**Kick-off: standard-size digital servo with metal gears**

Our customer sells robot and model parts online under its own brand. Its buyers build small arms and walkers. Most returns are stripped teeth, motors burnt out in a jam, and ears broken in the post. It wants 100,000 servos a year.

**Performance at 6 V**
- Stall torque 15 kg·cm (1.47 N·m), drawing no more than 15 W at stall.
- 60° in 0.16 s or less, unloaded.
- Hold 4 kg·cm (0.39 N·m) continuously, and survive being left jammed.
- Take 60 N sideways near the top of the output, as from a short horn at stall.
- Free play at the output of 1.5° or less when new.
- 180° of travel. A user who forces the horn past the end must not damage the position sensing.

**What it fits**
- Frame cut-out 42 × 20.2 mm, with M3 screws in rubber mounts on a 49.5 × 10 mm pattern. The output axis lies 14.5 mm from the nearer pair.
- At most 30 mm of depth behind the mounting face. The output ends 17.8 mm in front of it.
- Standard 25-tooth horn spline, Ø5.9 mm and 4 mm long, with an M3 horn screw.
- Three-way plug for 0.64 mm pins at 2.54 mm. The host gives 4.8 to 6 V, 3 A at most, and pulses of 0.5 to 2.5 ms at 50 Hz.

**Use and handling**
- Dry indoor use; no water resistance is asked.
- 65 g or less.
- Survives a 1 m drop in its retail box.
- The customer's repair desk opens it with an ordinary screwdriver.

**Cost:** it will retail at about $16, so aim for $6 ex works.

**Our means:** we mould, machine bar, cut gears, press sheet and assemble boards. Regular suppliers cover castings, sintered parts, heat treatment, plating, rubber, springs, motors and catalogue hardware.

The designer's answer:

Heights z count from the base of the case. The x axis runs along the case towards the output.

## 1. The ratio that torque and speed leave open

At 6 V, 15 W is 2.5 A. A brushed can motor of Ø17 × 19 mm gives about 7 mN·m at that current and runs at 19,600 rpm. A brushless motor would last longer, but it needs a third half-bridge and rotor sensing, which the $6 aim doesn't allow.

I allow 2% loss in the bridge and 5% in each gear stage.
- Torque needs at least 1.47 / (0.00687 × 0.95⁴) = 263 to 1 at 2.5 A, and 263 × 2.5 / 2.4 = 274 to 1 at the 2.4 A limit.
- Speed allows at most 19,600 / 62.5 rpm = 313 to 1.

I choose 51/10 × 48/12 × 48/12 × 34/10 = 277. That gives 1.55 N·m at 2.5 A, 1.49 N·m at the current limit of section 7 and, at full speed, 0.14 s for 60°.

## 2. Four stages inside 20 mm of width

**Three stages** lose. If the last stage stays at 3.4, the other two need about 8.7 to 1 each, even with one stage's loss fewer. A 10-tooth pinion of module 0.3 then needs an 87-tooth wheel, about 26 mm across.

**One axis per gear in a row** also loses. The centres add up to 38.15 mm; with the motor's and output wheel's radii the row is 55.6 mm long, and the cut-out is 42.

So the gears share two fixed Ø2 pins. Gears 1 and 3 run on the centre pin, gear 2 on the outer one. The outer pin stands almost over the motor shaft, so a hood over the motor pinion carries it. Gear 2 is a hat that fits over this hood and lifts its pinion to the top level.

The motor stands upright under a deck, beside the potentiometer and board. Lying down, it would need a right-angle stage.

## 3. Teeth that must survive a jam

At 1.47 N·m the output teeth carry 1.47 / 0.0085 = 173 N. Over 4.1 mm of face and module 0.5 that is 84 MPa. Tooth form and root notch raise it to an estimated 270 MPa, against about 310 at which the brass yields. Module 0.3 at the same diameter would scale this to about 450, so the last stage is coarse.

The output gear is one brass piece with its spline. Steel would wear less, but brass is quicker to turn, tap, broach and hob, and this is the most worked metal piece. Cost decides it.

The other wheels follow their loads at stall:

| Wheel | Tooth force | Width | Material |
|---|---|---|---|
| First | 4 N | 0.8 mm | aluminium |
| Second | 17 N | 1.1 mm | brass |
| Third | 64 N | 1.7 mm | case-hardened steel |

The three pinions on the pins are hardened steel, pressed into their wheels by knurled spigots. The motor pinion is brass.

The centre pin sees about 100 N at its lower seat, 4.9 mm from the output mesh: 100 × 4.9 / 0.785 mm³ = 620 MPa. That calls for a hardened dowel pin. Brass seats spread its end loads into the plastic.

## 4. Holding the output shaft

Two 6 × 10 × 3 mm ball bearings stand 6.7 mm apart. The lower one sits inside the output wheel, on a stub of the deck, so it adds no height.

With 60 N at z 43, the horn alone puts 60 × 12.6 / 6.7 = 113 N on the upper bearing. The lower one takes most of the tooth force as well, up to about 230 N.

## 5. End of travel and position

A hardened pin in the output wheel meets two blocks in the top cover at ±97°, 7° beyond the commanded travel. The force is 1.49 / 0.0064 = 233 N.

A 220° potentiometer sits under the output and turns one to one with it, so the 194° between stops never reaches its ends. A magnetic sensor would not wear, but costs more. A plastic coupler with one key and one flat ties sensor and stop pin together in a single position.

## 6. A case that is light and opens

The case is three mouldings of PA6-GF30, about 13 g. In aluminium it would weigh 13 × 2.7 / 1.36 = 26 g and bring the servo to 68 g, over the limit.

Four 2 × 30 mm screws run from the bottom cover through the middle case, 5.3 mm into the top cover. The ears are 2.6 mm thick with a web at each end. Their slots are 2.5 mm wide, so an M3 screw can't slip out.

There are no seals at the output, since dry use doesn't ask for them.

## 7. Jam protection, board and wires

Without a limit, the nominal motor at stall would turn 2.5² × 2.4 Ω = 15 W into heat, with nothing in hand. The controller reads the current on a shunt and limits it to 2.4 A, so the motor takes at most 2.4 × 6 = 14.4 W. A limit of 2.9 A, just under the host's 3 A, would let a stronger motor draw 17.4 W. At 2.4 A the output still gives 1.55 × 2.4 / 2.5 = 1.49 N·m.

After 3 s of stall the controller drops the current to 0.85 A. That is 1.7 W and about 0.5 N·m.

The two-layer board holds the controller, a 3.3 V regulator and a four-MOSFET bridge. Two wires go to the motor and three to the potentiometer, all soldered. They are long enough to work on the board outside the case. A rubber grommet in the lower seam grips the three-core lead.

## Making

- **Case parts:** moulded with 0.5° draft. The middle case is cored from both ends. Crush ribs take up the scatter of the upper bearing's and potentiometer's seats.
- **Output gear:** turned, tapped, reamed, hobbed, keyway broached. A Ø5.2 neck below the spline gives the hob its run-out.
- **Wheels and pinions:** turned from bar and hobbed. The steel ones are then hardened and ground. Pinion bores are lapped after pressing, because the wheel squeezes them.
- **Pin seats:** turned and knurled brass.
- **Coupler and grommet:** moulded in acetal and rubber.
- **Label:** die cut film.
- **Bought:** motor, potentiometer, bearings, dowel pins, screws, plug.

## Assembly and repair

1. Press the pinions into their wheels, the motor pinion onto its shaft, and the seats and upper bearing into the case parts. Press stop pin, coupler and lower bearing into the output gear.
2. Snap the wired potentiometer under the deck.
3. Slide gear 1 under the hood and push in both pins.
4. Fit the motor from below and drive its two screws from above.
5. Fit gear 2, the output gear, then gear 3. Grease, and close the top cover.
6. Solder the board outside the case and lay it in with the grommet.
7. Fit the bottom cover and four screws, stick on the label, fit the plug, then test.

For repair, the same four screws free both covers.

## Check against the brief

- **Stall torque:** to be tested. The calculated 1.55 N·m falls to 1.49 with the 2.4 A limit below, only 1% above the 1.47 asked, and the gear losses are assumed. A limit 2% low would give only 1.46. If torque falls short, the ratio must rise, at the cost of speed. The third wheel's tooth flanks then carry an estimated 1800 MPa, above the roughly 1500 that such steel endures for good. Their life under repeated stalls is to be worked out and tested, and the wheel widened if it is too short.
- **Power at stall:** to be tested. At the 2.4 A limit the motor takes 14.4 W, and the 0.6 W in hand has to cover the board and the scatter of the limit.
- **Speed:** to be tested. It is 0.14 s at full speed, and running up from rest takes part of the 0.02 s in hand or more. That time has to be worked out from the rotor's inertia; a lighter rotor would shorten it.
- **Holding 0.39 N·m:** rated 0.5; motor temperature to be tested.
- **Jam:** to be tested. At 1.49 N·m the output teeth carry an estimated 274 MPa, close to the brass's yield and above what it endures in fatigue. How many stalls the roots stand must be worked out; if too few, the output gear has to be steel. Current limits and bridge timing depend on firmware still to be written.
- **60 N sideways:** to be tested. 230 N is a high load for so small a lower bearing: catalogues rate it at about 220 N static, so a stronger one must be chosen first.
- **Play:** tooth backlash gives 0.55°, and bores bring it to an estimated 1°; to be tested. Repeated stalls will bed in the brass flanks and increase it.
- **Travel:** 180° met. Forcing the horn past the end is to be tested, because the stop blocks are plastic. A hand can add to the motor's 233 N, so their strength needs a sum too.
- **Cut-out:** met at nominal size, 40.8 × 20 mm, with only 0.1 mm a side in width, which the moulding tolerance must be set to fit. The grommet makes it 44.3 mm long, so the servo goes in tilted, grommet first.
- **Mounting pattern and output position:** met, 49.5 × 10 mm and 24.75 − 10.25 = 14.5 mm.
- **Depth behind the face:** met, 26.2 mm of 30.
- **Output height, spline, horn screw, plug:** met, 44 − 26.2 = 17.8 mm; 25 teeth, Ø5.9 × 4 mm; M3; three-way, 2.54 mm.
- **Supply and signal:** motor limited to 2.4 A at stall; to be tested with the firmware.
- **Dry indoor use:** met; fine dust can enter at the shaft.
- **Mass:** met by estimate, 55 g of 65.
- **Drop:** to be tested. The cover wall is only 0.7 mm beside the output wheel. The ears are just as unproven, and the retail box isn't in the model yet; whatever cracks must be thickened.
- **Opening:** met, four cross-recess screws.
- **Cost and volume:** not costed, nor is our capacity for 100,000 a year worked out; both are due before release. The brushed motor, potentiometer, moulded case and brass output gear keep the cost down.

design.py (build123d, millimetres) builds the pieces and their assembly, and ends with product, the parts list, where each made piece names the folder of its shop programs. Its other words: bodies: what moves as one, the first standing still; joins: how the copies of a body hold; joints: a tree, each at 0 in the pose drawn; couples: gears, screws, belts and cables; cables: drawn only; order: each copy with the way it comes from, and how far; show: about six seconds of the product at work; part_of: the larger machine; yearly: how many are made in a year; spec: the ratings, loads, sizes and flows of such a product; drives: what moves each axis; tools: tool points with their payload. Part 1 of 2:

FILE: design.py
"""Standard-size digital servo with metal gears, 15 kg cm class."""
from collections import namedtuple
from math import acos, cos, pi, radians, sin, tan

from build123d import *


UP = (Align.CENTER, Align.CENTER, Align.MIN)
DOWN = (Align.CENTER, Align.CENTER, Align.MAX)

# ---- Case. It is widest at the lower seam; heights count from the base.
CASE_L, CASE_W, CASE_R = 40.8, 20, 1
DRAFT = 0.5
LOWER_SEAM = 4
UPPER_SEAM = 26.2
SEAM_BREAK = 0.15
WALL, COVER_WALL, ROOF = 1.1, 0.9, 1
FLOOR, DECK = 1.5, 1.4
LIP_T, LIP_PLAY, LIP_DRAFT, DECK_LIP_H, BASE_LIP_H = 0.85, 0.05, 3, 1, 0.5
DECK_RIB_REACH, DECK_RIB_PITCH, DECK_RIB_T, DECK_RIB_H, DECK_COLLAR_D = 8.7, 4.3, 0.9, 2.5, 8.4
BEAD_D, CRUSH = 0.8, 0.04  # crush ribs take up the scatter of moulded seats
LEAD_IN, ROOT_R = 0.3, 0.3
MOUTH = 0.2  # lead-in of the smallest bores; with the chamfer of what enters it comes to 0.3 or more
EDGE_R, BLEND_R = 0.25, 0.5

# ---- Outside of the top cover
SHOULDER_Z, SHOULDER_BEVEL = 35.3, 0.5
PLATFORM_Z, PLATFORM_W, PLATFORM_X, ROUND_R = 37.7, 18, -14.4, 9.7
FRAME_Z, FRAME_X, TONGUE_R = 38.1, -1.5, 1.8
HUMP_Z, HUMP_R = 37.4, 6.8
RINGS = ((13.2, 39.2), (10.9, 40))  # diameter, height
SHAFT_HOLE = 6.3
LABEL_L, LABEL_W, LABEL_R, LABEL_T, LABEL_X = 10.5, 15.6, 0.5, 0.2, -7.9
RECESS_GAP, RECESS_DEPTH = 0.3, 0.3
# Ears of the standard servo mount: four open holes for M3 screws in rubber mounts.
# The case goes into a frame cut-out of 42 x 20.2, tilted and grommet first.
EAR_SPAN, EAR_W, EAR_T, EAR_R = 54.5, 18.4, 2.6, 1.8
MOUNT_PITCH, MOUNT_HOLE, MOUNT_SLOT = (49.5, 10), 4.5, 2.5
RIB_T, RIB_H = 1, 1.7

# ---- Gear train: 51/10 x 48/12 x 48/12 x 34/10 = 277 to 1
PRESSURE_ANGLE, SHIFT, BACKLASH = 20, 0.4, 0.02
MOTOR_BACKLASH = 0.04  # off the first wheel's teeth: it takes up the scatter of the motor's place in the moulding
Gear = namedtuple("Gear", "module teeth shift angle backlash", defaults=[PRESSURE_ANGLE, BACKLASH])
# The last stage has coarse, broad-footed teeth: with the notch, their brass roots carry 270 MPa under 1.47 N m and 90 under the rated 0.5
OUTPUT_SHIFT, OUTPUT_ANGLE = 0.2, 25
THIRD_SHIFT = 0.15  # less than the wheel gives up, so that the stage runs free on moulded centres
MOTOR_PINION, FIRST_WHEEL = Gear(0.3, 10, SHIFT), Gear(0.3, 51, -SHIFT, backlash=MOTOR_BACKLASH)
FIRST_PINION, SECOND_WHEEL = Gear(0.3, 12, SHIFT), Gear(0.3, 48, -SHIFT)
SECOND_PINION, THIRD_WHEEL = FIRST_PINION, SECOND_WHEEL
THIRD_PINION, OUTPUT_WHEEL = Gear(0.5, 10, THIRD_SHIFT, OUTPUT_ANGLE), Gear(0.5, 34, -OUTPUT_SHIFT, OUTPUT_ANGLE)


def tip_d(gear):
    return gear.module * (gear.teeth + 2 + 2 * gear.shift)


def root_d(gear):
    return tip_d(gear) - 4.5 * gear.module


def centres(pinion, wheel):
    return pinion.module * (pinion.teeth + wheel.teeth) / 2


OUTPUT_X = 10.25
CENTRE_X = OUTPUT_X - centres(THIRD_PINION, OUTPUT_WHEEL)
OUTER_X = CENTRE_X - centres(FIRST_PINION, SECOND_WHEEL)
MOTOR_X = CENTRE_X - centres(MOTOR_PINION, FIRST_WHEEL)

# Pins, seats and the levels of the gears
PIN_D, CENTRE_PIN_L, OUTER_PIN_L = 2, 12, 8  # the pins stand without play in the seats and the hood
PIN_BORE = 2.02  # of the gears that run on them; it is sized last, with the wheel pressed on
EASED_BORE, EASED_L = 2.1, 2  # under the third pinion's spigot, which its steel wheel squeezes
SEAT_D, SEAT_H, SEAT_PROUD, SEAT_GRIP = 3.5, 1.6, 0.1, 0.04
KNURL_GRIP, THRUST, BREAK, PIN_BREAK = 0.08, 0.1, 0.1, 0.15
FLOAT = 0.1  # at each thrust face; the end play is 0.3 on the centre pin and 0.25 on the outer pin
FINE_BORE, COARSE_BORE, MOTOR_PINION_BORE = 3, 3.5, 1.45  # the wheels' bores take the pinions' spigots
FIRST_B, SECOND_B, THIRD_B, OUTPUT_B = 0.8, 1.1, 1.7, 4.1
MOTOR_PINION_B, FIRST_PINION_B, SECOND_PINION_B, THIRD_PINION_B = 2, 1.75, 2.2, 4.45
HAT_D, HAT_ROOM, HAT_H, HAT_CROWN = 10, 8, 5.5, 2.25
FIRST_Z = UPPER_SEAM + SEAT_PROUD + FLOAT
THIRD_Z = FIRST_Z + THRUST + FIRST_B + FIRST_PINION_B + FLOAT
GEAR_TOP = THIRD_Z + THIRD_PINION_B + THIRD_B + THRUST
SECOND_Z = GEAR_TOP - SECOND_PINION_B - HAT_H
SECOND_PINION_Z = SECOND_Z + HAT_H - HAT_CROWN - THRUST
DECK_SEAT_Z = UPPER_SEAM + SEAT_PROUD - SEAT_H
COVER_SEAT_Z = GEAR_TOP + FLOAT
SEAT_BOSS_D = 5.5
WHEEL_ROOM = tip_d(OUTPUT_WHEEL) + 0.4
FIRST_ROOM = tip_d(FIRST_WHEEL) / 2 + 0.25  # half the lane in which gear 1 slides onto the deck

# Output shaft: the 25T servo horn spline, with an M3 hole for the horn screw
SPLINE_TEETH, SPLINE_D, SPLINE_ROOT, FLUTE_R = 25, 5.9, 5.3, 0.35  # pointed teeth between round flutes
SPLINE_TOP, SPLINE_L, SPLINE_BREAK = 44, 4, 0.15
NECK_D, NECK_L, RUN_OUT = 5.2, 1.3, 2  # inside the cover a neck, and a taper up to the journal, give the hob its run-out
HORN_THREAD, HORN_DRILL, HORN_DEPTH, HORN_DRILL_DEPTH, HORN_SINK = 3, 2.5, 5, 6.5, 3.7
BEARING_ID, BEARING_OD, BEARING_B, BEARING_GRIP = 6, 10, 3, 0.01  # MR106
UPPER_SEAT_D = BEARING_OD - 0.02
INNER_LAND, OUTER_LAND = 6.8, 8.8  # shoulders that touch one ring only
UNDERCUT, UNDERCUT_FLAT, UNDERCUT_L = 0.1, 0.3, 0.6  # at the output gear's shoulders, for the bearings' corners of R0.1
JOURNAL_D, END_PLAY = BEARING_ID - 0.01, 0.1  # a pull on the spline reaches the upper bearing within the potentiometer's own end play
OUTPUT_Z, OUTPUT_HUB_D, OUTPUT_HUB_H, RELIEF = 28.9, 12, 0.25, 0.2
UPPER_BEARING_Z, BEARING_BOSS_Z, BEARING_BOSS_D = 35.6, 36.3, 12.2
WHEEL_TOP, SHAFT_SHOULDER_Z = OUTPUT_Z + OUTPUT_HUB_H + OUTPUT_B, UPPER_BEARING_Z - END_PLAY
SOCKET_D, SOCKET_DEPTH, SOCKET_DRILL, CHIP_ROOM = 4, 2.2, 3.8, 0.5  # reamed for the coupler
KEY_W, KEY_REACH = 1.6, 2.6  # its one keyway points at the stop pin
STOP_R, STOP_PIN_D, STOP_PIN_L, STOP_PROUD, STOP_GRIP = 6.4, 1.5, 6, 2.6, 0.02
STOP_ANGLE, STOP_GAP, STOP_L, STOP_CRADLE, STOP_CORE_D = 97, 0.35, 3.8, 0.4, 1.2
TRAVEL = 90

# ---- Motor and its hood
MOTOR_D, MOTOR_L, MOTOR_Z = 17, 19, 23.8
MOTOR_BOSS_D, MOTOR_BOSS_H, MOTOR_SHAFT_D, MOTOR_SHAFT_L = 4.5, 1.2, 1.5, 3.8
MOTOR_SCREW_D, MOTOR_SCREW_L, MOTOR_SCREW_HOLE, MOTOR_SCREW_PITCH, MOTOR_TAP_DEPTH = 1.6, 4, 1.8, 11, 2.4
MOTOR_SCREW_HEAD_D, MOTOR_SCREW_HEAD_H, MOTOR_SCREW_Z = 3.2, 1.3, 25.9
MOTOR_TAG_Y, MOTOR_TAG_H = 4.5, 2.4
MOTOR_PEG_X, MOTOR_PEG_D, PEG_H, PEG_PLAY = -5.5, 1.5, 1.2, 0.1  # a peg in the third hole of the motor's face brings the other two under the screws
HOOD_BORE, HOOD_D, HOOD_Z, HOOD_ROOF = 4.55, 6.4, 27.9, 0.8  # the bore is the pilot of the motor's boss
HOOD_BOSS_D = PIN_D + 2 * HOOD_ROOF
HOOD_TOP = SECOND_PINION_Z - 1.5 * FLOAT
PARTITION_X, PARTITION_T, PARTITION_Z = -0.65, 0.85, 7

# ---- Potentiometer, its hooks and the coupler
POT_W, POT_H, POT_BUSH_D, POT_BUSH_H, POT_SHAFT_D, POT_FLAT = 12, 6.5, 3.5, 3, 2.4, 0.6  # the shaft's one flat, from its axis
POT_PEG, POT_PEG_D, POT_END_PLAY = (4.3, 4), 1.2, 0.2  # its peg lets the body seat one way only
POT_TAG_X, POT_TAG_PITCH, POT_TAG_H = -4.5, 2.5, 2
POT_Z = UPPER_SEAM - DECK
POT_PLAY, FENCE_L, FENCE_H = 0.1, 8, 1.5
HOOK_W, HOOK_T, HOOK_BARB, HOOK_NOSE, HOOK_PLAY, WINDOW_T = 3, 0.85, 0.4, 1.4, 0.15, 1.1
BARB_Z = POT_Z - POT_H - HOOK_PLAY
BOSS_TOP, COUPLER_Z = OUTPUT_Z + BEARING_B - FLOAT, OUTPUT_Z + BEARING_B + RELIEF
COUPLER_AF, COUPLER_PLAY, FLAT_CRUSH = 3.7, 0.05, 0.03

# ---- Case screws
SCREW_PITCH = (36, 15.2)
CORNERS = [(x * SCREW_PITCH[0] / 2, y * SCREW_PITCH[1] / 2) for x in (-1, 1) for y in (-1, 1)]
SCREW_D, SCREW_L, SCREW_HEAD_D, SCREW_HEAD_H = 2, 30, 3.2, 1.3
SCREW_SEAT_Z, SCREW_SINK, SCREW_HOLE, SCREW_PILOT, PILOT_DEPTH, COLUMN_R = 1.5, 3.4, 2.2, 1.7, 8, 2

# ---- Board, grommet and lead
BOARD_L, BOARD_W, BOARD_T, BOARD_X, BOARD_Z = 19.1, 17.4, 1, 9.5, 8.5
LEDGE_X, LEDGE_T, LEDGE_Y, LEDGE_PLAY = (2.5, 14.8), 1, 7.9, 0.2
LEAD_PADS = [(4.2, y) for y in (2.5, 0, -2.5)]  # ground, supply, signal; from the board's middle
MOTOR_PADS = [(-8.15, y) for y in (-MOTOR_TAG_Y, MOTOR_TAG_Y)]
POT_PADS = [(7.8, y) for y in (-POT_TAG_PITCH, 0, POT_TAG_PITCH)]  # ground, wiper, 3.3 V
CORE_D = 1.4
GROMMET_NECK, GROMMET_FLANGE, GROMMET_FLANGE_T, GROMMET_NOSE, GROMMET_TAPER = (6.2, 3.4), (8, 4.8), 1, 3.5, 9
GROMMET_SQUEEZE, LEAD_GRIP, PINCH, PINCH_W = 0.2, 0.15, 0.15, 0.6
PLUG_L, PLUG_W, PLUG_T, PLUG_PITCH, PLUG_CELL = 14, 7.9, 2.6, 2.54, 1.8  # servo plug for 0.64 square pins
PLUG_AT = (0, 19)


def narrowed(z):
    """How far the draft has taken each wall in at height z."""
    return abs(z - LOWER_SEAM) * tan(radians(DRAFT))


def case_plan(z):
    with BuildSketch(Plane.XY.offset(z)) as plan:
        RectangleRounded(CASE_L - 2 * narrowed(z), CASE_W - 2 * narrowed(z), CASE_R - narrowed(z))
    return plan.sketch


def room_plan(z, wall, inset=0):
    """The room inside the walls and between the four screw columns."""
    column = COLUMN_R + inset
    with BuildSketch(Plane.XY.offset(z)) as plan:
        Rectangle(CASE_L - 2 * (narrowed(z) + wall + inset), CASE_W - 2 * (narrowed(z) + wall + inset))
        with GridLocations(SCREW_PITCH[0] + 4, SCREW_PITCH[1] + 4, 2, 2):
            RectangleRounded(4 + 2 * column, 4 + 2 * column, column, mode=Mode.SUBTRACT)
        along, across = plan.vertices().group_by(Axis.X), plan.vertices().group_by(Axis.Y)
        fillet(along[0] + along[-1] + across[0] + across[-1], max(BLEND_R - inset, ROOT_R))
    return plan.sketch


def round_plan(d, z, *places):
    with BuildSketch(Plane.XY.offset(z)) as plan:
        with Locations(*places):
            Circle(d / 2)
    return plan.sketch


def pairs_plan(z, places, inner_y, length, depth):
    """At each x a pair of rectangles that face each other across the case."""
    with BuildSketch(Plane.XY.offset(z)) as plan:
        with Locations(*[(x, 0) for x in places]):
            with GridLocations(0, 2 * inner_y + depth, 1, 2):
                Rectangle(length, depth)
    return plan.sketch


def platform_plan(z, inset=0):
    with BuildSketch(Plane.XY.offset(z)) as plan:
        with Locations((OUTPUT_X, 0)):
            Circle(ROUND_R - inset)
            Rectangle(OUTPUT_X - PLATFORM_X - inset, PLATFORM_W - 2 * inset, align=(Align.MAX, Align.CENTER))
        fillet(plan.vertices().filter_by_position(Axis.X, PLATFORM_X - 1, OUTPUT_X), BLEND_R)
    return plan.sketch


def tooth_plan(gear, z=0):
    """Involute teeth, the first of them on +x."""
    pressure = radians(gear.angle)
    base, tip, root = gear.module * gear.teeth / 2 * cos(pressure), tip_d(gear) / 2, root_d(gear) / 2
    thick = gear.module * (pi / 2 + 2 * gear.shift * tan(pressure)) - gear.backlash

    def half_angle(r):
        roll = acos(min(base / r, 1))
        return thick / (gear.module * gear.teeth) + tan(pressure) - pressure - tan(roll) + roll

    def at(r, angle):
        return r * cos(angle), r * sin(angle)

    foot, step = max(base, root), 2 * pi / gear.teeth
    radii = [foot + (tip - foot) * k / 4 for k in range(5)]
    with BuildLine() as tooth:
        for side in (-1, 1):
            Spline(*[at(r, side * half_angle(r)) for r in radii])
            if foot > root:
                Line(at(root, side * half_angle(foot)), at(foot, side * half_angle(foot)))
        ThreePointArc(at(tip, -half_angle(tip)), at(tip, 0), at(tip, half_angle(tip)))
        ThreePointArc(at(root, half_angle(foot)), at(root, step / 2), at(root, step - half_angle(foot)))
    with BuildSketch(Plane.XY.offset(z)) as plan:
        make_face([edge.moved(place) for place in PolarLocations(0, gear.teeth).local_locations for edge in tooth.edges()])
    return plan.sketch


def turned_plan(points):
    """Half a section through the axis, from (diameter, z) corners."""
    with BuildSketch(Plane.XZ) as plan:
        with BuildLine():
            Polyline(*[(d / 2, z) for d, z in points], close=True)
        make_face()
    return plan.sketch


def drafted(plan, height, angle=DRAFT, edge=0):
    """A pad on each face of the sketch; it narrows by the angle (widens, if negative), and its far edges may be rounded."""
    pads = []
    for face in plan.faces():
        way = face.normal_at() * (1 if height > 0 else -1)
        with BuildPart() as pad:
            extrude(face, height)
            draft([wall for wall in pad.faces() if abs(wall.normal_at().dot(way)) < 0.5], Plane(face.center(), z_dir=way), angle)
            if edge:
                fillet(pad.faces().sort_by(Axis((0, 0, 0), way))[-1].edges(), edge)
        pads.append(pad.solid())
    return Part(pads)


def top_edges(builder):
    return builder.edges().group_by(Axis.Z)[-1]


def rim(builder, d, z, x=0):
    """The round edge of diameter d at height z, about the axis at x."""
    rounds = builder.edges().filter_by(GeomType.CIRCLE)
    return [e for e in rounds if abs(2 * e.radius - d) < 0.02 and (e.arc_center - Vector(x, 0, z)).length < 0.01]


def make_top_cover():
    foot, ceiling = SHOULDER_Z - SHOULDER_BEVEL, PLATFORM_Z - ROOF
    with BuildPart() as cover:
        add(drafted(case_plan(UPPER_SEAM), SHOULDER_Z - UPPER_SEAM, edge=EDGE_R))
        half = CASE_W / 2 - narrowed(foot)
        with BuildSketch(Plane.YZ):  # bevels along the two long edges
            with BuildLine():
                Polyline((half + 1, foot - 1), (half + 1, foot + 1), (half - 1, foot + 1), close=True)
            make_face()
            mirror(about=Plane.YZ)
        extrude(amount=CASE_L, both=True, mode=Mode.SUBTRACT)

        # Platform, label frame with its tongue, hump over gear 2, and the rings round the shaft
        add(drafted(platform_plan(foot), PLATFORM_Z - foot, edge=EDGE_R))
        with BuildSketch(Plane.XY.offset(foot), mode=Mode.PRIVATE) as frame:
            with Locations((PLATFORM_X, 0)):
                Rectangle(FRAME_X - PLATFORM_X, PLATFORM_W, align=(Align.MIN, Align.CENTER))
            with Locations((CENTRE_X, 0)):
                Circle(TONGUE_R)
            fillet(frame.vertices().filter_by_position(Axis.X, PLATFORM_X - 1, CENTRE_X), BLEND_R)
        add(drafted(frame.sketch, FRAME_Z - foot, edge=EDGE_R))
        add(drafted(round_plan(2 * HUMP_R, foot, (OUTER_X, 0)), HUMP_Z - foot, edge=EDGE_R))
        for d, z in RINGS:
            add(drafted(round_plan(d, ceiling, (OUTPUT_X, 0)), z - ceiling, edge=EDGE_R))
        with BuildSketch(Plane.XY.offset(FRAME_Z)):
            with Locations((LABEL_X, 0)):
                RectangleRounded(LABEL_L + 2 * RECESS_GAP, LABEL_W + 2 * RECESS_GAP, LABEL_R)
        extrude(amount=-RECESS_DEPTH, mode=Mode.SUBTRACT)

        # Ears and their ribs
        with BuildSketch(Plane.XY.offset(UPPER_SEAM), mode=Mode.PRIVATE) as ears:
            RectangleRounded(EAR_SPAN, EAR_W, EAR_R)
            with GridLocations(*MOUNT_PITCH, 2, 2):
                Circle(MOUNT_HOLE / 2, mode=Mode.SUBTRACT)
            with GridLocations(EAR_SPAN, MOUNT_PITCH[1], 2, 2):
                Rectangle(EAR_SPAN - MOUNT_PITCH[0], MOUNT_SLOT, mode=Mode.SUBTRACT)
        add(drafted(ears.sketch, EAR_T))
        toe, heel = EAR_SPAN / 2 - 0.3, CASE_L / 2 - COVER_WALL
        with BuildSketch(Plane.XZ):
            with Locations((0, UPPER_SEAM + EAR_T)):
                Polygon((-toe, 0), (toe, 0), (heel, RIB_H), (-heel, RIB_H), align=None)
        extrude(amount=RIB_T / 2, both=True)

        # Gear room, and pilots for the case screws
        add(drafted(room_plan(UPPER_SEAM, COVER_WALL), SHOULDER_Z - ROOF - UPPER_SEAM, edge=ROOT_R), mode=Mode.SUBTRACT)
        add(drafted(platform_plan(foot - ROOF, ROOF), PLATFORM_Z - foot, edge=ROOT_R), mode=Mode.SUBTRACT)
        with Locations((OUTER_X, 0, SHOULDER_Z - ROOF)):
            Cylinder(HUMP_R - ROOF, HUMP_Z - SHOULDER_Z, align=UP, mode=Mode.SUBTRACT)
        add(drafted(round_plan(WHEEL_ROOM, UPPER_SEAM, (OUTPUT_X, 0)), WHEEL_TOP + 2 * STOP_GAP - UPPER_SEAM), mode=Mode.SUBTRACT)
        add(drafted(round_plan(SCREW_PILOT, UPPER_SEAM, *CORNERS), PILOT_DEPTH), mode=Mode.SUBTRACT)
        with Locations(*[(x, y, UPPER_SEAM) for x, y in CORNERS]):
            Cone(SCREW_HOLE / 2, 0, SCREW_HOLE / 2, align=UP, mode=Mode.SUBTRACT)

        # Two cored blocks, tied to wall and roof, that cradle the stop pin
        stop_z, inner = WHEEL_TOP + STOP_GAP, BEARING_OD / 2 + 0.4
        with BuildSketch(Plane.XY.offset(stop_z), mode=Mode.PRIVATE) as stops:
            with Locations(Location((OUTPUT_X, 0), STOP_ANGLE)):
                with Locations((inner, STOP_PIN_D / 2 - STOP_CRADLE)):
                    Rectangle(CASE_W / 2 - inner, STOP_L, align=(Align.MIN, Align.MIN))
                with Locations((STOP_R, 0)):
                    Circle(STOP_PIN_D / 2, mode=Mode.SUBTRACT)
                with Locations((STOP_R + STOP_CORE_D, STOP_L / 2 + STOP_CRADLE)):
                    Circle(STOP_CORE_D / 2, mode=Mode.SUBTRACT)
            Rectangle(CASE_L, PLATFORM_W - 0.1, mode=Mode.INTERSECT)
            mirror(about=Plane.XZ)
        add(drafted(stops.sketch, ceiling + 0.1 - stop_z, -DRAFT))

        # Seat of the upper bearing with six crush ribs, and bosses for the two pin seats
        with Locations((OUTPUT_X, 0, BEARING_BOSS_Z)):
            Cylinder(BEARING_BOSS_D / 2, ceiling - BEARING_BOSS_Z, align=UP)
        with Locations((OUTPUT_X, 0, UPPER_BEARING_Z)):
            Cylinder(UPPER_SEAT_D / 2, BEARING_B, align=UP, mode=Mode.SUBTRACT)
            Cylinder(OUTER_LAND / 2, BEARING_B + RELIEF, align=UP, mode=Mode.SUBTRACT)
            Cylinder(SHAFT_HOLE / 2, SPLINE_TOP - UPPER_BEARING_Z, align=UP, mode=Mode.SUBTRACT)
        chamfer(rim(cover, UPPER_SEAT_D, BEARING_BOSS_Z, OUTPUT_X), LEAD_IN)
        with Locations((OUTPUT_X, 0, UPPER_BEARING_Z + BEARING_B)):
            with PolarLocations((BEARING_OD + BEAD_D) / 2 - CRUSH, 6, 30):
                Cylinder(BEAD_D / 2, UPPER_BEARING_Z + BEARING_B - BEARING_BOSS_Z - 2 * LEAD_IN, align=DOWN)
        with Locations(*[(x, 0, COVER_SEAT_Z + SEAT_PROUD) for x in (CENTRE_X, OUTER_X)]):
            Cylinder(SEAT_BOSS_D / 2, ceiling - COVER_SEAT_Z, align=UP)
            Cylinder((SEAT_D - SEAT_GRIP) / 2, SEAT_H - SEAT_PROUD, align=UP, mode=Mode.SUBTRACT)
        for x in (CENTRE_X, OUTER_X):
            chamfer(rim(cover, SEAT_D - SEAT_GRIP, COVER_SEAT_Z + SEAT_PROUD, x), MOUTH)
    return cover.part


def column_bores():
    """The screws' ways through the middle case, cored from both ends: the lower four, the upper four."""
    waist = (LOWER_SEAM + UPPER_SEAM) / 2
    return [drafted(round_plan(SCREW_HOLE, waist, *CORNERS), end - waist, -DRAFT) for end in (LOWER_SEAM, UPPER_SEAM)]


def hook_windows():
    """Openings in the deck through which the barbs of the potentiometer's hooks are moulded."""
    return drafted(pairs_plan(BARB_Z, [OUTPUT_X], POT_W / 2 + POT_PLAY - WINDOW_T, HOOK_W + 0.2, WINDOW_T), UPPER_SEAM - BARB_Z, -DRAFT)


def peg_hole():
    """For the potentiometer's peg."""
    return drafted(round_plan(POT_PEG_D + 2 * PEG_PLAY, POT_Z, (OUTPUT_X + POT_PEG[0], POT_PEG[1])), DECK)


def grommet_notch():
    with BuildPart() as notch:
        with BuildSketch(Plane.YZ.offset(CASE_L / 2)):
            with Locations((0, LOWER_SEAM)):
                RectangleRounded(GROMMET_NECK[0], GROMMET_NECK[1] - 2 * GROMMET_SQUEEZE, 0.8)
        extrude(amount=-WALL - 0.1)
    return notch.part


def make_middle_case():
    with BuildPart() as case:
        add(drafted(case_plan(LOWER_SEAM), UPPER_SEAM - LOWER_SEAM))
        chamfer(top_edges(case), SEAM_BREAK)

        # Room for the motor and the board, ways for the screws and the lead
        add(drafted(room_plan(LOWER_SEAM, WALL), POT_Z - LOWER_SEAM, edge=ROOT_R), mode=Mode.SUBTRACT)
        add(column_bores(), mode=Mode.SUBTRACT)
        add(grommet_notch(), mode=Mode.SUBTRACT)

        # Lip for the top cover. It is open where gear 1 slides in, and its far side stops that gear over the pin's seat
        with BuildPart():
            add(drafted(room_plan(UPPER_SEAM, COVER_WALL, LIP_PLAY), DECK_LIP_H, LIP_DRAFT))
            extrude(room_plan(UPPER_SEAM, COVER_WALL, LIP_PLAY + LIP_T), DECK_LIP_H, mode=Mode.SUBTRACT)
            with Locations((CENTRE_X, 0, UPPER_SEAM)):
                Box(2 * FIRST_ROOM, CASE_W, DECK_LIP_H, align=(Align.CENTER, Align.MAX, Align.MIN), mode=Mode.SUBTRACT)

        # Output boss with its ribs, and the hood over the motor pinion; both are flat toward gear 1
        with BuildPart() as bosses:
            with Locations((OUTPUT_X, 0, UPPER_SEAM)):
                Cylinder(INNER_LAND / 2 + 0.2, OUTPUT_Z - UPPER_SEAM, align=UP)
                Cylinder(JOURNAL_D / 2, BOSS_TOP - UPPER_SEAM, align=UP)
            chamfer(top_edges(bosses), LEAD_IN)
            with BuildSketch(Plane.XY.offset(UPPER_SEAM)):
                with Locations((OUTPUT_X, 0)):
                    Circle(DECK_COLLAR_D / 2)
                    Rectangle(DECK_RIB_REACH, DECK_RIB_T, align=(Align.MIN, Align.CENTER))
                    with GridLocations(DECK_RIB_PITCH, 0, 2, 1):
                        Rectangle(DECK_RIB_T, 2 * DECK_RIB_REACH)
            extrude(amount=DECK_RIB_H)
            with Locations((MOTOR_X, 0, UPPER_SEAM)):
                Cylinder(HOOD_D / 2, HOOD_Z + HOOD_ROOF - UPPER_SEAM, align=UP)
            with BuildSketch(Plane.XY.offset(UPPER_SEAM), mode=Mode.PRIVATE) as lane:
                with Locations((CENTRE_X, 0)):
                    Rectangle(2 * FIRST_ROOM, CASE_W)
            add(drafted(lane.sketch, COUPLER_Z - UPPER_SEAM, -DRAFT), mode=Mode.SUBTRACT)
            with Locations((MOTOR_X, 0, HOOD_Z)):
                Cylinder(HOOD_BORE / 2 - 0.02, HOOD_ROOF, align=UP)
            with Locations((OUTER_X, 0, HOOD_Z + HOOD_ROOF)):
                Cylinder(HOOD_BOSS_D / 2, HOOD_TOP - HOOD_Z - HOOD_ROOF, align=UP)
                Cylinder(PIN_D / 2, HOOD_TOP - HOOD_Z - HOOD_ROOF, align=UP, mode=Mode.SUBTRACT)
            chamfer(rim(bosses, PIN_D, HOOD_TOP, OUTER_X), MOUTH)

        # Under the deck: the motor's seat and peg, the centre pin's boss, the partition and the board's ledges
        with BuildSketch(Plane.XY.offset(MOTOR_Z)):
            with Locations((MOTOR_X, 0)):
                Circle(HOOD_D / 2 + LEAD_IN)
                SlotCenterToCenter(MOTOR_SCREW_PITCH, 2.2 * MOTOR_SCREW_D, rotation=90)
            with Locations((CENTRE_X, 0)):
                Circle(SEAT_BOSS_D / 2)
        extrude(amount=POT_Z - MOTOR_Z)
        with Locations((MOTOR_X + MOTOR_PEG_X, 0, POT_Z)):
            Cylinder(MOTOR_PEG_D / 2, POT_Z - MOTOR_Z + PEG_H, align=DOWN)
        chamfer(rim(case, MOTOR_PEG_D, MOTOR_Z - PEG_H, MOTOR_X + MOTOR_PEG_X), LEAD_IN)
        with BuildSketch(Plane.XY.offset(PARTITION_Z), mode=Mode.PRIVATE) as partition:
            with Locations((PARTITION_X, 0)):
                Rectangle(PARTITION_T, CASE_W - 2 * WALL + 0.4)
        add(drafted(partition.sketch, POT_Z - PARTITION_Z, -DRAFT))
        ledge_z = BOARD_Z + BOARD_T + LEDGE_PLAY
        add(drafted(pairs_plan(ledge_z, LEDGE_X, LEDGE_Y, LEDGE_T, WALL), POT_Z - ledge_z, -DRAFT))

        # Two fences with crush ribs keep the potentiometer from turning, and two hooks hold it up
        with BuildSketch(Plane.XY.offset(POT_Z)):
            with Locations((OUTPUT_X, 0)):
                with GridLocations(POT_W + 2 * POT_PLAY + HOOK_T, 0, 2, 1):
                    Rectangle(HOOK_T, FENCE_L)
        extrude(amount=-FENCE_H)
        with Locations((OUTPUT_X, 0, POT_Z)):
            with GridLocations(POT_W + BEAD_D - 2 * CRUSH, FENCE_L - 2 * BEAD_D, 2, 2):
                Cylinder(BEAD_D / 2, FENCE_H - LEAD_IN, align=DOWN)
        barb_y, nose_z = POT_W / 2 - HOOK_BARB, BARB_Z - HOOK_NOSE
        with BuildPart():
            add(drafted(pairs_plan(nose_z, [OUTPUT_X], barb_y, HOOK_W, HOOK_BARB + POT_PLAY + HOOK_T), POT_Z - nose_z, -DRAFT))
            mouth, throat = POT_W / 2 + 0.15, barb_y - 0.1
            with BuildSketch(Plane.YZ.offset(OUTPUT_X)):
                with Locations((0, nose_z)):
                    Polygon((-mouth, 0), (mouth, 0), (throat, HOOK_NOSE - 0.1), (-throat, HOOK_NOSE - 0.1), align=None)
            extrude(amount=HOOK_W, both=True, mode=Mode.SUBTRACT)
        add(hook_windows(), mode=Mode.SUBTRACT)

        # Holes in the deck
        with Locations((MOTOR_X, 0, MOTOR_Z)):
            Cylinder(HOOD_BORE / 2, HOOD_Z - MOTOR_Z, align=UP, mode=Mode.SUBTRACT)
            with GridLocations(0, MOTOR_SCREW_PITCH, 1, 2):
                Cylinder(MOTOR_SCREW_HOLE / 2, UPPER_SEAM - MOTOR_Z, align=UP, mode=Mode.SUBTRACT)
        chamfer(rim(case, HOOD_BORE, MOTOR_Z, MOTOR_X), LEAD_IN)
        with Locations((MOTOR_X, 0, MOTOR_SCREW_Z)):
            with GridLocations(0, MOTOR_SCREW_PITCH, 1, 2):
                Cylinder(MOTOR_SCREW_HEAD_D / 2 + 0.2, UPPER_SEAM - MOTOR_SCREW_Z, align=UP, mode=Mode.SUBTRACT)
        with Locations((CENTRE_X, 0, DECK_SEAT_Z)):
            Cylinder((SEAT_D - SEAT_GRIP) / 2, SEAT_H, align=UP, mode=Mode.SUBTRACT)
        chamfer(rim(case, SEAT_D - SEAT_GRIP, UPPER_SEAM, CENTRE_X), MOUTH)
        add(peg_hole(), mode=Mode.SUBTRACT)
        add(drafted(round_plan(POT_BUSH_D + 2 * POT_PLAY, POT_Z, (OUTPUT_X, 0)), COUPLER_Z - POT_Z), mode=Mode.SUBTRACT)
    return case.part


def make_bottom_cover():
    with BuildPart() as cover:
        add(drafted(case_plan(LOWER_SEAM), -LOWER_SEAM, edge=EDGE_R))

        # Lip and tray, and four posts that carry the board under its ledges
        add(drafted(room_plan(LOWER_SEAM, WALL, LIP_PLAY), BASE_LIP_H, LIP_DRAFT))
        add(drafted(room_plan(LOWER_SEAM + BASE_LIP_H, WALL, LIP_PLAY + LIP_T), FLOOR - LOWER_SEAM - BASE_LIP_H, edge=EDGE_R), mode=Mode.SUBTRACT)
        add(drafted(pairs_plan(BOARD_Z, LEDGE_X, LEDGE_Y - 0.3, LEDGE_T + 0.4, LEDGE_T), FLOOR - BOARD_Z, -DRAFT))

        # Notch for the grommet, with room for its inner flange
        with BuildSketch(Plane.XY.offset(FLOOR), mode=Mode.PRIVATE) as pocket:
            with Locations((CASE_L / 2 - WALL - 0.03, 0)):
                Rectangle(2 * GROMMET_FLANGE_T, GROMMET_FLANGE[0] + 0.4, align=(Align.MAX, Align.CENTER))
        add(drafted(pocket.sketch, LOWER_SEAM, -DRAFT), mode=Mode.SUBTRACT)
        add(grommet_notch(), mode=Mode.SUBTRACT)

        # Sunk seats for the four screws
        with Locations(*CORNERS):
            Cylinder(SCREW_SINK / 2, SCREW_SEAT_Z, align=UP, mode=Mode.SUBTRACT)
            Cylinder(SCREW_HOLE / 2, LOWER_SEAM, align=UP, mode=Mode.SUBTRACT)
    return cover.part


def make_label():
    with BuildPart() as label:
        with BuildSketch():
            RectangleRounded(LABEL_L, LABEL_W, LABEL_R)
        extrude(amount=LABEL_T)
    return label.part


def undercut_plan(d, shoulder, way):
    """The groove in the corner between a bearing's seat of diameter d and its shoulder. way: 1 in a bore under the shoulder, -1 on a shaft over it."""
    deep = d + 2 * way * UNDERCUT
    return turned_plan([(d, shoulder), (deep, shoulder), (deep, shoulder - way * UNDERCUT_FLAT), (d, shoulder - way * UNDERCUT_L)])


def make_output_gear():
    """z = 0 is the underside of the hub."""
    top, wheel_top = SPLINE_TOP - OUTPUT_Z, WHEEL_TOP - OUTPUT_Z
    shoulder, neck, socket_z = SHAFT_SHOULDER_Z - OUTPUT_Z, top - SPLINE_L, COUPLER_Z - OUTPUT_Z
    with BuildPart() as gear:
        # Shaft, spline and wheel
        revolve(turned_plan([(0, wheel_top), (INNER_LAND, wheel_top), (INNER_LAND, shoulder), (JOURNAL_D, shoulder), (JOURNAL_D, neck - RUN_OUT),
                             (NECK_D, neck - NECK_L), (NECK_D, neck), (SPLINE_D, neck), (SPLINE_D, top - SPLINE_BREAK),
                             (SPLINE_D - 2 * SPLINE_BREAK, top), (0, top)]), Axis.Z)
        revolve(undercut_plan(JOURNAL_D, shoulder, -1), Axis.Z, mode=Mode.SUBTRACT)
        with BuildSketch(Plane.XY.offset(neck)):
            with PolarLocations(SPLINE_ROOT / 2 + FLUTE_R, SPLINE_TEETH):
                Circle(FLUTE_R)
        extrude(amount=SPLINE_L, mode=Mode.SUBTRACT)
        extrude(tooth_plan(OUTPUT_WHEEL, OUTPUT_HUB_H), OUTPUT_B)
        Cylinder(OUTPUT_HUB_D / 2, OUTPUT_HUB_H, align=UP)

        # Seat of the lower bearing, and the keyed socket of the coupler
        Cylinder((BEARING_OD - BEARING_GRIP) / 2, BEARING_B, align=UP, mode=Mode.SUBTRACT)
        chamfer(rim(gear, BEARING_OD - BEARING_GRIP, 0), LEAD_IN)
        revolve(undercut_plan(BEARING_OD - BEARING_GRIP, BEARING_B, 1), Axis.Z, mode=Mode.SUBTRACT)
        Cylinder(OUTER_LAND / 2, socket_z, align=UP, mode=Mode.SUBTRACT)
        with Locations((0, 0, socket_z)):
            Cylinder(SOCKET_DRILL / 2, SOCKET_DEPTH + CHIP_ROOM, align=UP, mode=Mode.SUBTRACT)
            Cylinder(SOCKET_D / 2, SOCKET_DEPTH, align=UP, mode=Mode.SUBTRACT)
        chamfer(rim(gear, SOCKET_D, socket_z), LEAD_IN)
        with Locations((0, 0, socket_z)):
            Box(KEY_REACH, KEY_W, SOCKET_DEPTH, align=(Align.MIN, Align.CENTER, Align.MIN), mode=Mode.SUBTRACT)

        # Thread for the horn screw, and the hole of the stop pin
        sink, point = (HORN_SINK - HORN_THREAD) / 2, HORN_DRILL / 2 / tan(radians(59))
        revolve(turned_plan([(0, top), (HORN_SINK, top), (HORN_THREAD, top - sink), (HORN_THREAD, top - HORN_DEPTH), (HORN_DRILL, top - HORN_DEPTH),
                             (HORN_DRILL, top - HORN_DRILL_DEPTH), (0, top - HORN_DRILL_DEPTH - point)]), Axis.Z, mode=Mode.SUBTRACT)
        with Locations((STOP_R, 0, wheel_top)):
            Cylinder((STOP_PIN_D - STOP_GRIP) / 2, STOP_PIN_L - STOP_PROUD, align=DOWN, mode=Mode.SUBTRACT)
            Cone(0, STOP_PIN_D / 2 + MOUTH, (STOP_PIN_D / 2 + MOUTH) / tan(radians(59)), align=DOWN, mode=Mode.SUBTRACT)
    return gear.part


# ---- The gears inside. Each pinion's hard, knurled spigot bites into its softer wheel and stands out as a thrust face
def plain_wheel(gear, width, bore):
    with BuildPart() as wheel:
        extrude(tooth_plan(gear), width)
        Cylinder(bore / 2, width, align=UP, mode=Mode.SUBTRACT)
        chamfer(rim(wheel, bore, width), MOUTH)
    return wheel.part


def bevel_plan(gear, z):
    """What is turned off the teeth at their end z, so that they slide into mesh."""
    tip = tip_d(gear)
    return turned_plan([(tip - 2 * LEAD_IN, z), (tip + 2, z), (tip + 2, z - LEAD_IN - 1)])


def spigot_pinion(gear, width, bore, seat, eased=False):
    """z = 0 is the end of the spigot, which is drawn over the crests of its knurl. eased: the bore under the spigot stands clear of the pin."""
    length = seat + THRUST + width
    with BuildPart() as pinion:
        Cylinder((bore + KNURL_GRIP) / 2, seat + THRUST, align=UP)
        chamfer(rim(pinion, bore + KNURL_GRIP, 0), BREAK)
        extrude(tooth_plan(gear, seat + THRUST), width)
        revolve(bevel_plan(gear, length), Axis.Z, mode=Mode.SUBTRACT)
        Cylinder(PIN_BORE / 2, length, align=UP, mode=Mode.SUBTRACT)
        if eased:
            Cylinder(EASED_BORE / 2, EASED_L, align=UP, mode=Mode.SUBTRACT)
        chamfer(rim(pinion, EASED_BORE if eased else PIN_BORE, 0), PIN_BREAK)
        chamfer(rim(pinion, PIN_BORE, length), MOUTH)
    return pinion.part


def make_motor_pinion():
    """A flat ram presses it on until it stops on the shaft's end, flush."""
    with BuildPart() as pinion:
        extrude(tooth_plan(MOTOR_PINION), MOTOR_PINION_B)
        revolve(bevel_plan(MOTOR_PINION, MOTOR_PINION_B), Axis.Z, mode=Mode.SUBTRACT)
        Cylinder(MOTOR_PINION_BORE / 2, MOTOR_PINION_B, align=UP, mode=Mode.SUBTRACT)
        chamfer(rim(pinion, MOTOR_PINION_BORE, 0), MOUTH)
    return pinion.part


def make_first_wheel():
    return plain_wheel(FIRST_WHEEL, FIRST_B, FINE_BORE)


def make_first_pinion():
    return spigot_pinion(FIRST_PINION, FIRST_PINION_B, FINE_BORE, FIRST_B)


def make_second_wheel():
    """A hat that stands over the motor's hood and lifts its pinion to the top level."""
    with BuildPart() as wheel:
        Cylinder(HAT_D / 2, HAT_H, align=UP)
        chamfer(top_edges(wheel), LEAD_IN)
        extrude(tooth_plan(SECOND_WHEEL), SECOND_B)
        Cylinder(HAT_ROOM / 2, HAT_H - HAT_CROWN, align=UP, mode=Mode.SUBTRACT)
        Cylinder(FINE_BORE / 2, HAT_H, align=UP, mode=Mode.SUBTRACT)
        chamfer(rim(wheel, FINE_BORE, HAT_H), MOUTH)
    return wheel.part


def make_second_pinion():
    return spigot_pinion(SECOND_PINION, SECOND_PINION_B, FINE_BORE, HAT_CROWN)


def make_third_wheel():
    """Its teeth are case hardened: their flanks carry 1780 MPa under 1.47 N m at the output, and 1040 under the rated 0.5."""
    return plain_wheel(THIRD_WHEEL, THIRD_B, COARSE_BORE)


def make_third_pinion():
    return spigot_pinion(THIRD_PINION, THIRD_PINION_B, COARSE_BORE, THIRD_B, eased=True)


def make_pin_seat():
    """Knurled outside, so that it bites into the moulding"""
    with BuildPart() as seat:
        Cylinder(SEAT_D / 2, SEAT_H, align=UP)
        chamfer(rim(seat, SEAT_D, 0), MOUTH)
        Cylinder(PIN_D / 2, SEAT_H, align=UP, mode=Mode.SUBTRACT)
        chamfer(rim(seat, PIN_D, SEAT_H), MOUTH)
    return seat.part


def flatted_plan(z, flat=POT_FLAT):
    """The end of the potentiometer's shaft. At mid travel its flat looks along +x."""
    with BuildSketch(Plane.XY.offset(z)) as plan:
        Circle(POT_SHAFT_D / 2)
        with Locations((flat, 0)):
            Rectangle(POT_SHAFT_D, POT_SHAFT_D, align=(Align.MIN, Align.CENTER), mode=Mode.SUBTRACT)
    return plan.sketch


def coupler_bore():
    """The D hole with its flared mouth."""
    with BuildPart() as bore:
        extrude(flatted_plan(0, POT_FLAT + 2 * COUPLER_PLAY), SOCKET_DEPTH)
        extrude(flatted_plan(MOUTH, POT_FLAT + 2 * COUPLER_PLAY), -MOUTH, taper=-45)
    return bore.part


def make_coupler():
    """One key and one flat tie the potentiometer to the stop pin in one way only. The key and six narrow lands are pressed into the output gear.
    Two light ribs bear on the shaft's flat: they leave no lash, and slide along the greased shaft at about 10 N"""
    with BuildPart() as coupler:
        with BuildSketch():
            RegularPolygon(COUPLER_AF / 2, 6, major_radius=False, rotation=30)
            Circle(SOCKET_D / 2 + CRUSH, mode=Mode.INTERSECT)
            Rectangle(KEY_REACH - 2 * COUPLER_PLAY, KEY_W + CRUSH, align=(Align.MIN, Align.CENTER))
        extrude(amount=SOCKET_DEPTH)
        chamfer(top_edges(coupler), MOUTH)
        add(coupler_bore(), mode=Mode.SUBTRACT)
        with Locations((POT_FLAT - FLAT_CRUSH + BEAD_D / 2, 0, 2 * MOUTH)):
            with GridLocations(0, POT_SHAFT_D / 2, 1, 2):
                Cylinder(BEAD_D / 2, SOCKET_DEPTH - 3 * MOUTH, align=UP)
    return coupler.part


def lead_slot():
    with BuildSketch(Plane.YZ) as plan:
        SlotOverall(3 * CORE_D, CORE_D - LEAD_GRIP)
    return plan.sketch


def make_grommet():
    """x = 0 is the outside of the end wall. The lead is bonded into the slot, and the case squeezes two ribs in the neck into it"""
    neck = WALL + 0.1
    with BuildPart() as grommet:
        with BuildSketch(Plane.YZ):
            RectangleRounded(*GROMMET_FLANGE, 1.2)
        extrude(amount=GROMMET_NOSE, taper=GROMMET_TAPER)
        with BuildSketch(Plane.YZ):
            RectangleRounded(*GROMMET_NECK, 1)
        extrude(amount=-neck)
        with BuildSketch(Plane.YZ.offset(-neck)):
            RectangleRounded(*GROMMET_FLANGE, 1.2)
        extrude(amount=-GROMMET_FLANGE_T)
        extrude(lead_slot(), 2 * GROMMET_NOSE, both=True, mode=Mode.SUBTRACT)
        with BuildSketch(Plane.XZ):
            with Locations((-neck / 2, 0)):
                with GridLocations(0, CORE_D - LEAD_GRIP - 2 * PINCH + PINCH_W, 1, 2):
                    Circle(PINCH_W / 2)
        extrude(amount=1.5 * CORE_D, both=True)
    return grommet.part


WIRE_HOLE = {"lead": 0.9, "motor": 0.8, "pot": 0.6}
NOTCH_X, NOTCH_Y, NOTCH_R = SCREW_PITCH[0] / 2 - COLUMN_R - 0.2 - BOARD_X, SCREW_PITCH[1] / 2 - COLUMN_R - 0.2, COLUMN_R + 0.2


def make_control_board():
    with BuildPart() as board:
        with BuildSketch():
            Rectangle(BOARD_L, BOARD_W)
            with Locations((NOTCH_X + 5, 0)):
                with GridLocations(0, 2 * NOTCH_Y + 10, 1, 2):
                    RectangleRounded(10, 10, NOTCH_R, mode=Mode.SUBTRACT)
            for pads, wire in ((LEAD_PADS, "lead"), (MOTOR_PADS, "motor"), (POT_PADS, "pot")):
                with Locations(*pads):
                    Circle(WIRE_HOLE[wire] / 2, mode=Mode.SUBTRACT)
        extrude(amount=BOARD_T)
    return board.part


# ---- Bought pieces
def make_motor_can():
    """z = 0 is the mounting face."""
    with BuildPart() as can:
        Cylinder(MOTOR_D / 2, MOTOR_L, align=DOWN)
        fillet(can.edges().filter_by(GeomType.CIRCLE), 0.6)
        Cylinder(MOTOR_BOSS_D / 2, MOTOR_BOSS_H, align=UP)
        with Locations((0, 0, -MOTOR_L)):
            Cylinder(2.5, 1, align=DOWN)
            with GridLocations(0, 2 * MOTOR_TAG_Y, 1, 2):
                Box(0.3, 1.6, MOTOR_TAG_H, align=DOWN)
        with Locations((0, 0, -3)):
            Cylinder(6, MOTOR_L - 5, align=DOWN, mode=Mode.SUBTRACT)
        with Locations((0, 0, -MOTOR_L)):
            Cylinder(MOTOR_SHAFT_D / 2 + 0.02, MOTOR_L + MOTOR_BOSS_H, align=UP, mode=Mode.SUBTRACT)
        with GridLocations(0, MOTOR_SCREW_PITCH, 1, 2):
            Cylinder(MOTOR_SCREW_D / 2, MOTOR_TAP_DEPTH, align=DOWN, mode=Mode.SUBTRACT)
        with Locations((MOTOR_PEG_X, 0)):
            Cylinder(MOTOR_PEG_D / 2 + PEG_PLAY, MOTOR_TAP_DEPTH, align=DOWN, mode=Mode.SUBTRACT)
    return can.part


def make_motor_rotor():
    with BuildPart() as rotor:
        with Locations((0, 0, MOTOR_SHAFT_L)):
            Cylinder(MOTOR_SHAFT_D / 2, MOTOR_SHAFT_L + MOTOR_L - 0.1, align=DOWN)
        chamfer(top_edges(rotor), PIN_BREAK)
        with Locations((0, 0, -3.1)):
            Cylinder(2, MOTOR_L - 5.2, align=DOWN)
        with Locations((0, 0, -3.6)):
            Cylinder(5.7, 10, align=DOWN)
    return rotor.part


def make_potentiometer():
    """z = 0 is the face that lies on the deck."""
    with BuildPart() as pot:
        with BuildSketch():
            RectangleRounded(POT_W, POT_W, 1)
        extrude(amount=-POT_H)
        Cylinder(POT_BUSH_D / 2, POT_BUSH_H, align=UP)
        chamfer(top_edges(pot), LEAD_IN)
        with Locations(POT_PEG):
            Cylinder(POT_PEG_D / 2, PEG_H, align=UP)
        chamfer(pot.edges().filter_by_position(Axis.Z, PEG_H, PEG_H + BREAK).filter_by(GeomType.CIRCLE), LEAD_IN)
        with Locations((POT_TAG_X, 0, -POT_H)):
            with GridLocations(0, POT_TAG_PITCH, 1, 3):
                Box(0.3, 1, POT_TAG_H, align=DOWN)
        with Locations((0, 0, -3)):
            Cylinder(POT_SHAFT_D / 2 + 0.02, 3 + POT_BUSH_H, align=UP, mode=Mode.SUBTRACT)
            Cylinder(4.1, 1 + POT_END_PLAY, align=DOWN, mode=Mode.SUBTRACT)
    return pot.part


def make_potentiometer_shaft():
    """The flat runs on below the coupler, which is free to slide on it."""
    foot, step = -3 - POT_END_PLAY / 2, COUPLER_Z - POT_Z - CHIP_ROOM
    with BuildPart() as shaft:
        with Locations((0, 0, foot)):
            Cylinder(4, 1, align=DOWN)
            Cylinder(POT_SHAFT_D / 2, step - foot, align=UP)
        extrude(flatted_plan(step), CHIP_ROOM + SOCKET_DEPTH)
        chamfer(top_edges(shaft), MOUTH)
    return shaft.part


def make_inner_ring():
    with BuildPart() as ring:
        Cylinder(3.6, BEARING_B, align=UP)
        Cylinder(BEARING_ID / 2, BEARING_B, align=UP, mode=Mode.SUBTRACT)
    return ring.part


def make_outer_ring():
    """With its balls and sunk shields."""
    with BuildPart() as ring:
        revolve(turned_plan([(BEARING_OD, 0), (BEARING_OD, BEARING_B), (OUTER_LAND, BEARING_B), (OUTER_LAND, BEARING_B - 0.2),
                             (7.26, BEARING_B - 0.2), (7.26, 0.2), (OUTER_LAND, 0.2), (OUTER_LAND, 0)]), Axis.Z)
    return ring.part


def make_pin(d, length):
    with BuildPart() as pin:
        Cylinder(d / 2, length, align=UP)
        chamfer(pin.edges().filter_by(GeomType.CIRCLE), PIN_BREAK)
    return pin.part


def make_screw(d, length, head_d, head_h):
    """Pan head with a cross recess."""
    with BuildPart() as screw:
        Cylinder(head_d / 2, head_h, align=UP)
        fillet(top_edges(screw), head_h / 2)
        Cylinder(d / 2, length, align=DOWN)
        chamfer(screw.edges().group_by(Axis.Z)[0], d / 8)
        with BuildSketch(Plane.XY.offset(head_h)):
            Rectangle(head_d * 0.55, 0.45)
            Rectangle(0.45, head_d * 0.55)
        extrude(amount=-0.7 * head_h, mode=Mode.SUBTRACT)
    return screw.part


def make_plug_housing():
    """The wires enter at x = 0 and the pins at the far end; two bevels key it."""
    with BuildPart() as housing:
        Box(PLUG_L, PLUG_W, PLUG_T, align=(Align.MAX, Align.CENTER, Align.CENTER))
        chamfer(housing.edges().filter_by(Axis.X).group_by(Axis.Z)[0], 0.5)
        with GridLocations(0, PLUG_PITCH, 1, 3):
            Box(PLUG_L - 1, PLUG_CELL, PLUG_CELL, align=(Align.MAX, Align.CENTER, Align.CENTER), mode=Mode.SUBTRACT)
            Box(PLUG_L, 1, 1, align=(Align.MAX, Align.CENTER, Align.CENTER), mode=Mode.SUBTRACT)
        with Locations((4 - PLUG_L, 0, 0)):
            with GridLocations(0, PLUG_PITCH, 1, 3):
                Box(2.5, 1.2, PLUG_T, align=UP, mode=Mode.SUBTRACT)
    return housing.part


def make_plug_contact():
    with BuildPart() as contact:
        Box(PLUG_L - 3, PLUG_CELL, PLUG_CELL, align=(Align.MAX, Align.CENTER, Align.CENTER))
        with Locations((3 - PLUG_L, 0, 0)):
            Box(7, 0.64, 0.64, align=(Align.MIN, Align.CENTER, Align.CENTER), mode=Mode.SUBTRACT)
    return contact.part


def gap_on_x(gear):
    """The turn that brings a gap, not a tooth, onto the line of centres."""
    return 180 / gear.teeth

if __name__ == "__main__":
    seat, inner_ring, outer_ring, contact = make_pin_seat(), make_inner_ring(), make_outer_ring(), make_plug_contact()
    case_screw = make_screw(SCREW_D, SCREW_L, SCREW_HEAD_D, SCREW_HEAD_H)
    motor_screw = make_screw(MOTOR_SCREW_D, MOTOR_SCREW_L, MOTOR_SCREW_HEAD_D, MOTOR_SCREW_HEAD_H)
    flipped = (180, 0, 0)
    assembly = Compound(children=[
        Location((0, 0, 0)) * make_middle_case(),  # Middle case-1
        Location((0, 0, 0)) * make_top_cover(),  # Top cover-1
        Location((0, 0, 0)) * make_bottom_cover(),  # Bottom cover-1
        Location((LABEL_X, 0, FRAME_Z - RECESS_DEPTH)) * make_label(),  # Label-1
        Location((OUTPUT_X, 0, OUTPUT_Z)) * make_output_gear(),  # Output gear-1
        Location((OUTPUT_X + STOP_R, 0, WHEEL_TOP + STOP_PROUD - STOP_PIN_L)) * make_pin(STOP_PIN_D, STOP_PIN_L),  # Stop pin-1
        Location((OUTPUT_X, 0, OUTPUT_Z)) * inner_ring,  # Bearing inner ring-1
        Location((OUTPUT_X, 0, OUTPUT_Z)) * outer_ring,  # Bearing outer ring-1
        Location((OUTPUT_X, 0, UPPER_BEARING_Z)) * inner_ring,  # Bearing inner ring-2
        Location((OUTPUT_X, 0, UPPER_BEARING_Z)) * outer_ring,  # Bearing outer ring-2
        Location((OUTPUT_X, 0, COUPLER_Z)) * make_coupler(),  # Coupler-1
        Location((OUTPUT_X, 0, POT_Z)) * make_potentiometer(),  # Potentiometer-1
        Location((OUTPUT_X, 0, POT_Z)) * make_potentiometer_shaft(),  # Potentiometer shaft-1
        Location((CENTRE_X, 0, GEAR_TOP), (180, 0, gap_on_x(THIRD_PINION))) * make_third_pinion(),  # Third pinion-1
        Location((CENTRE_X, 0, GEAR_TOP - THRUST), flipped) * make_third_wheel(),  # Third wheel-1
        Location((OUTER_X, 0, SECOND_PINION_Z), gap_on_x(SECOND_PINION)) * make_second_pinion(),  # Second pinion-1
        Location((OUTER_X, 0, SECOND_Z)) * make_second_wheel(),  # Second wheel-1
        Location((CENTRE_X, 0, FIRST_Z), gap_on_x(FIRST_PINION)) * make_first_pinion(),  # First pinion-1
        Location((CENTRE_X, 0, FIRST_Z + THRUST), 180) * make_first_wheel(),  # First wheel-1
        Location((CENTRE_X, 0, DECK_SEAT_Z)) * make_pin(PIN_D, CENTRE_PIN_L),  # Centre pin-1
        Location((OUTER_X, 0, HOOD_Z + HOOD_ROOF)) * make_pin(PIN_D, OUTER_PIN_L),  # Outer pin-1
        Location((CENTRE_X, 0, DECK_SEAT_Z)) * seat,  # Pin seat-1
        Location((CENTRE_X, 0, COVER_SEAT_Z + SEAT_H), flipped) * seat,  # Pin seat-2
        Location((OUTER_X, 0, COVER_SEAT_Z + SEAT_H), flipped) * seat,  # Pin seat-3
        Location((MOTOR_X, 0, MOTOR_Z)) * make_motor_can(),  # Motor-1
        Location((MOTOR_X, 0, MOTOR_Z)) * make_motor_rotor(),  # Motor rotor-1
        Location((MOTOR_X, 0, MOTOR_Z + MOTOR_SHAFT_L - MOTOR_PINION_B), gap_on_x(MOTOR_PINION)) * make_motor_pinion(),  # Motor pinion-1
        *[Location((MOTOR_X, side * MOTOR_SCREW_PITCH / 2, MOTOR_SCREW_Z)) * motor_screw for side in (-1, 1)],  # Motor screw
        Location((BOARD_X, 0, BOARD_Z)) * make_control_board(),  # Control board-1
        Location((CASE_L / 2, 0, LOWER_SEAM)) * make_grommet(),  # Grommet-1
        *[Location((x, y, SCREW_SEAT_Z), flipped) * case_screw for x, y in CORNERS],  # Case screw
        Location((*PLUG_AT, PLUG_T / 2)) * make_plug_housing(),  # Plug housing-1
        *[Location((PLUG_AT[0] - 2, PLUG_AT[1] + k * PLUG_PITCH, PLUG_T / 2)) * contact for k in (-1, 0, 1)],  # Plug contact
    ])


# ---- The lead is wound twice round the case. Each row: a point of its middle core, the way it runs there, the ribbon's
# roll in degrees (0: on edge, black on top; 90: flat, black to the right) and the pitch of its cores.
LEAD_X, LEAD_PITCH = BOARD_X + LEAD_PADS[0][0], LEAD_PADS[0][1]
LEAD_WAY = [
    ((LEAD_X, 0, BOARD_Z), (0, 0, -1), -90, LEAD_PITCH),
    ((CASE_L / 2 - WALL - 1.2, 0, LOWER_SEAM), (1, 0, 0), -90, CORE_D),
    ((CASE_L / 2 + GROMMET_NOSE, 0, LOWER_SEAM), (1, 0, 0), -90, CORE_D),
    ((29.6, 6, 4.3), (0, 1, 0.1), -45, CORE_D),
    ((23.5, 12, 5.5), (-1, 0, 0.2), -10, CORE_D),
    ((0, 10.8, 12), (-1, 0, 0.3), 0, CORE_D),
    ((-17.8, 11.4, 16.3), (-1, 0, 0.15), 0, CORE_D),
    ((-23.2, 6, 17), (-0.1, -1, 0), -10, CORE_D),
    ((-23.4, -5.8, 17), (0.1, -1, 0), -20, CORE_D),
    ((-18, -11.5, 16.2), (1, -0.05, -0.25), -15, CORE_D),
    ((-4, -11.2, 12.6), (1, 0.05, -0.15), -10, CORE_D),
    ((8, -10.8, 12), (1, 0, 0.05), 0, CORE_D),
    ((17.5, -11.4, 13.2), (1, 0, 0.1), 0, CORE_D),
    ((22, -6.9, 13.5), (0, 1, 0), 0, CORE_D),
    ((22, 6.9, 13.5), (0, 1, 0), 0, CORE_D),
    ((17.5, 11.5, 13.2), (-1, 0.05, -0.1), 0, CORE_D),
    ((0, 12.5, 11), (-1, 0, -0.1), 0, CORE_D),
    ((-17, 11.8, 9.4), (-1, -0.15, -0.05), 0, CORE_D),
    ((-25, 1, 9), (0, -1, 0), 15, CORE_D),
    ((-23.6, -7.5, 8.8), (0.4, -1, -0.05), 0, CORE_D),
    ((-17.5, -12, 7.9), (1, -0.2, -0.05), -20, CORE_D),
    ((-5, -13, 8.7), (1, 0, 0.2), -20, CORE_D),
    ((6, -13, 11.3), (1, 0, 0.25), -15, CORE_D),
    ((17.3, -12.9, 14.8), (1, 0.05, 0.25), -10, CORE_D),
    ((23.2, -8.8, 15.9), (0.5, 1, 0), -30, CORE_D),
    ((25.4, 1, 15), (0, 1, -0.15), -35, CORE_D),
    ((20, 15, 10.5), (-1, 0.6, -0.4), 20, CORE_D),
    ((8, PLUG_AT[1], 2.6), (-1, 0, -0.4), 80, CORE_D),
    ((*PLUG_AT, PLUG_T / 2), (-1, 0, 0), 90, PLUG_PITCH),
    ((PLUG_AT[0] - 2, PLUG_AT[1], PLUG_T / 2), (-1, 0, 0), 90, PLUG_PITCH),
]
# The inner wires are long enough to be soldered, and to be reached later, with the board outside the case
MOTOR_WIRE_D, POT_WIRE_D, WIRE_BEND = 1, 0.8, 3.2
MOTOR_LOOPS, POT_COILS, COIL_RISE = (9.2, 11), (5.6, 4.6, 3.6), 1.1
BLACK, RED, WHITE = "#141414 plastic", "#e8321e plastic", "white plastic"


def wire(d, finish, stations):
    return {"d": d, "finish": finish, "through": [["case", list(point), list(way)] for point, way in stations]}


def lead_core(place, finish):
    """place: 1 for ground, 0 for the supply in the middle, -1 for the signal."""
    stations = []
    for point, way, roll, pitch in LEAD_WAY:
        along = Vector(way).normalized()
        right = along.cross(Vector(0, 0, 1)).normalized() if abs(along.Z) < 1 else Vector(0, -1, 0)
        across = right.cross(along) * cos(radians(roll)) + right * sin(radians(roll))
        stations.append((Vector(point) + across * place * pitch, along))
    return wire(CORE_D, finish, stations)
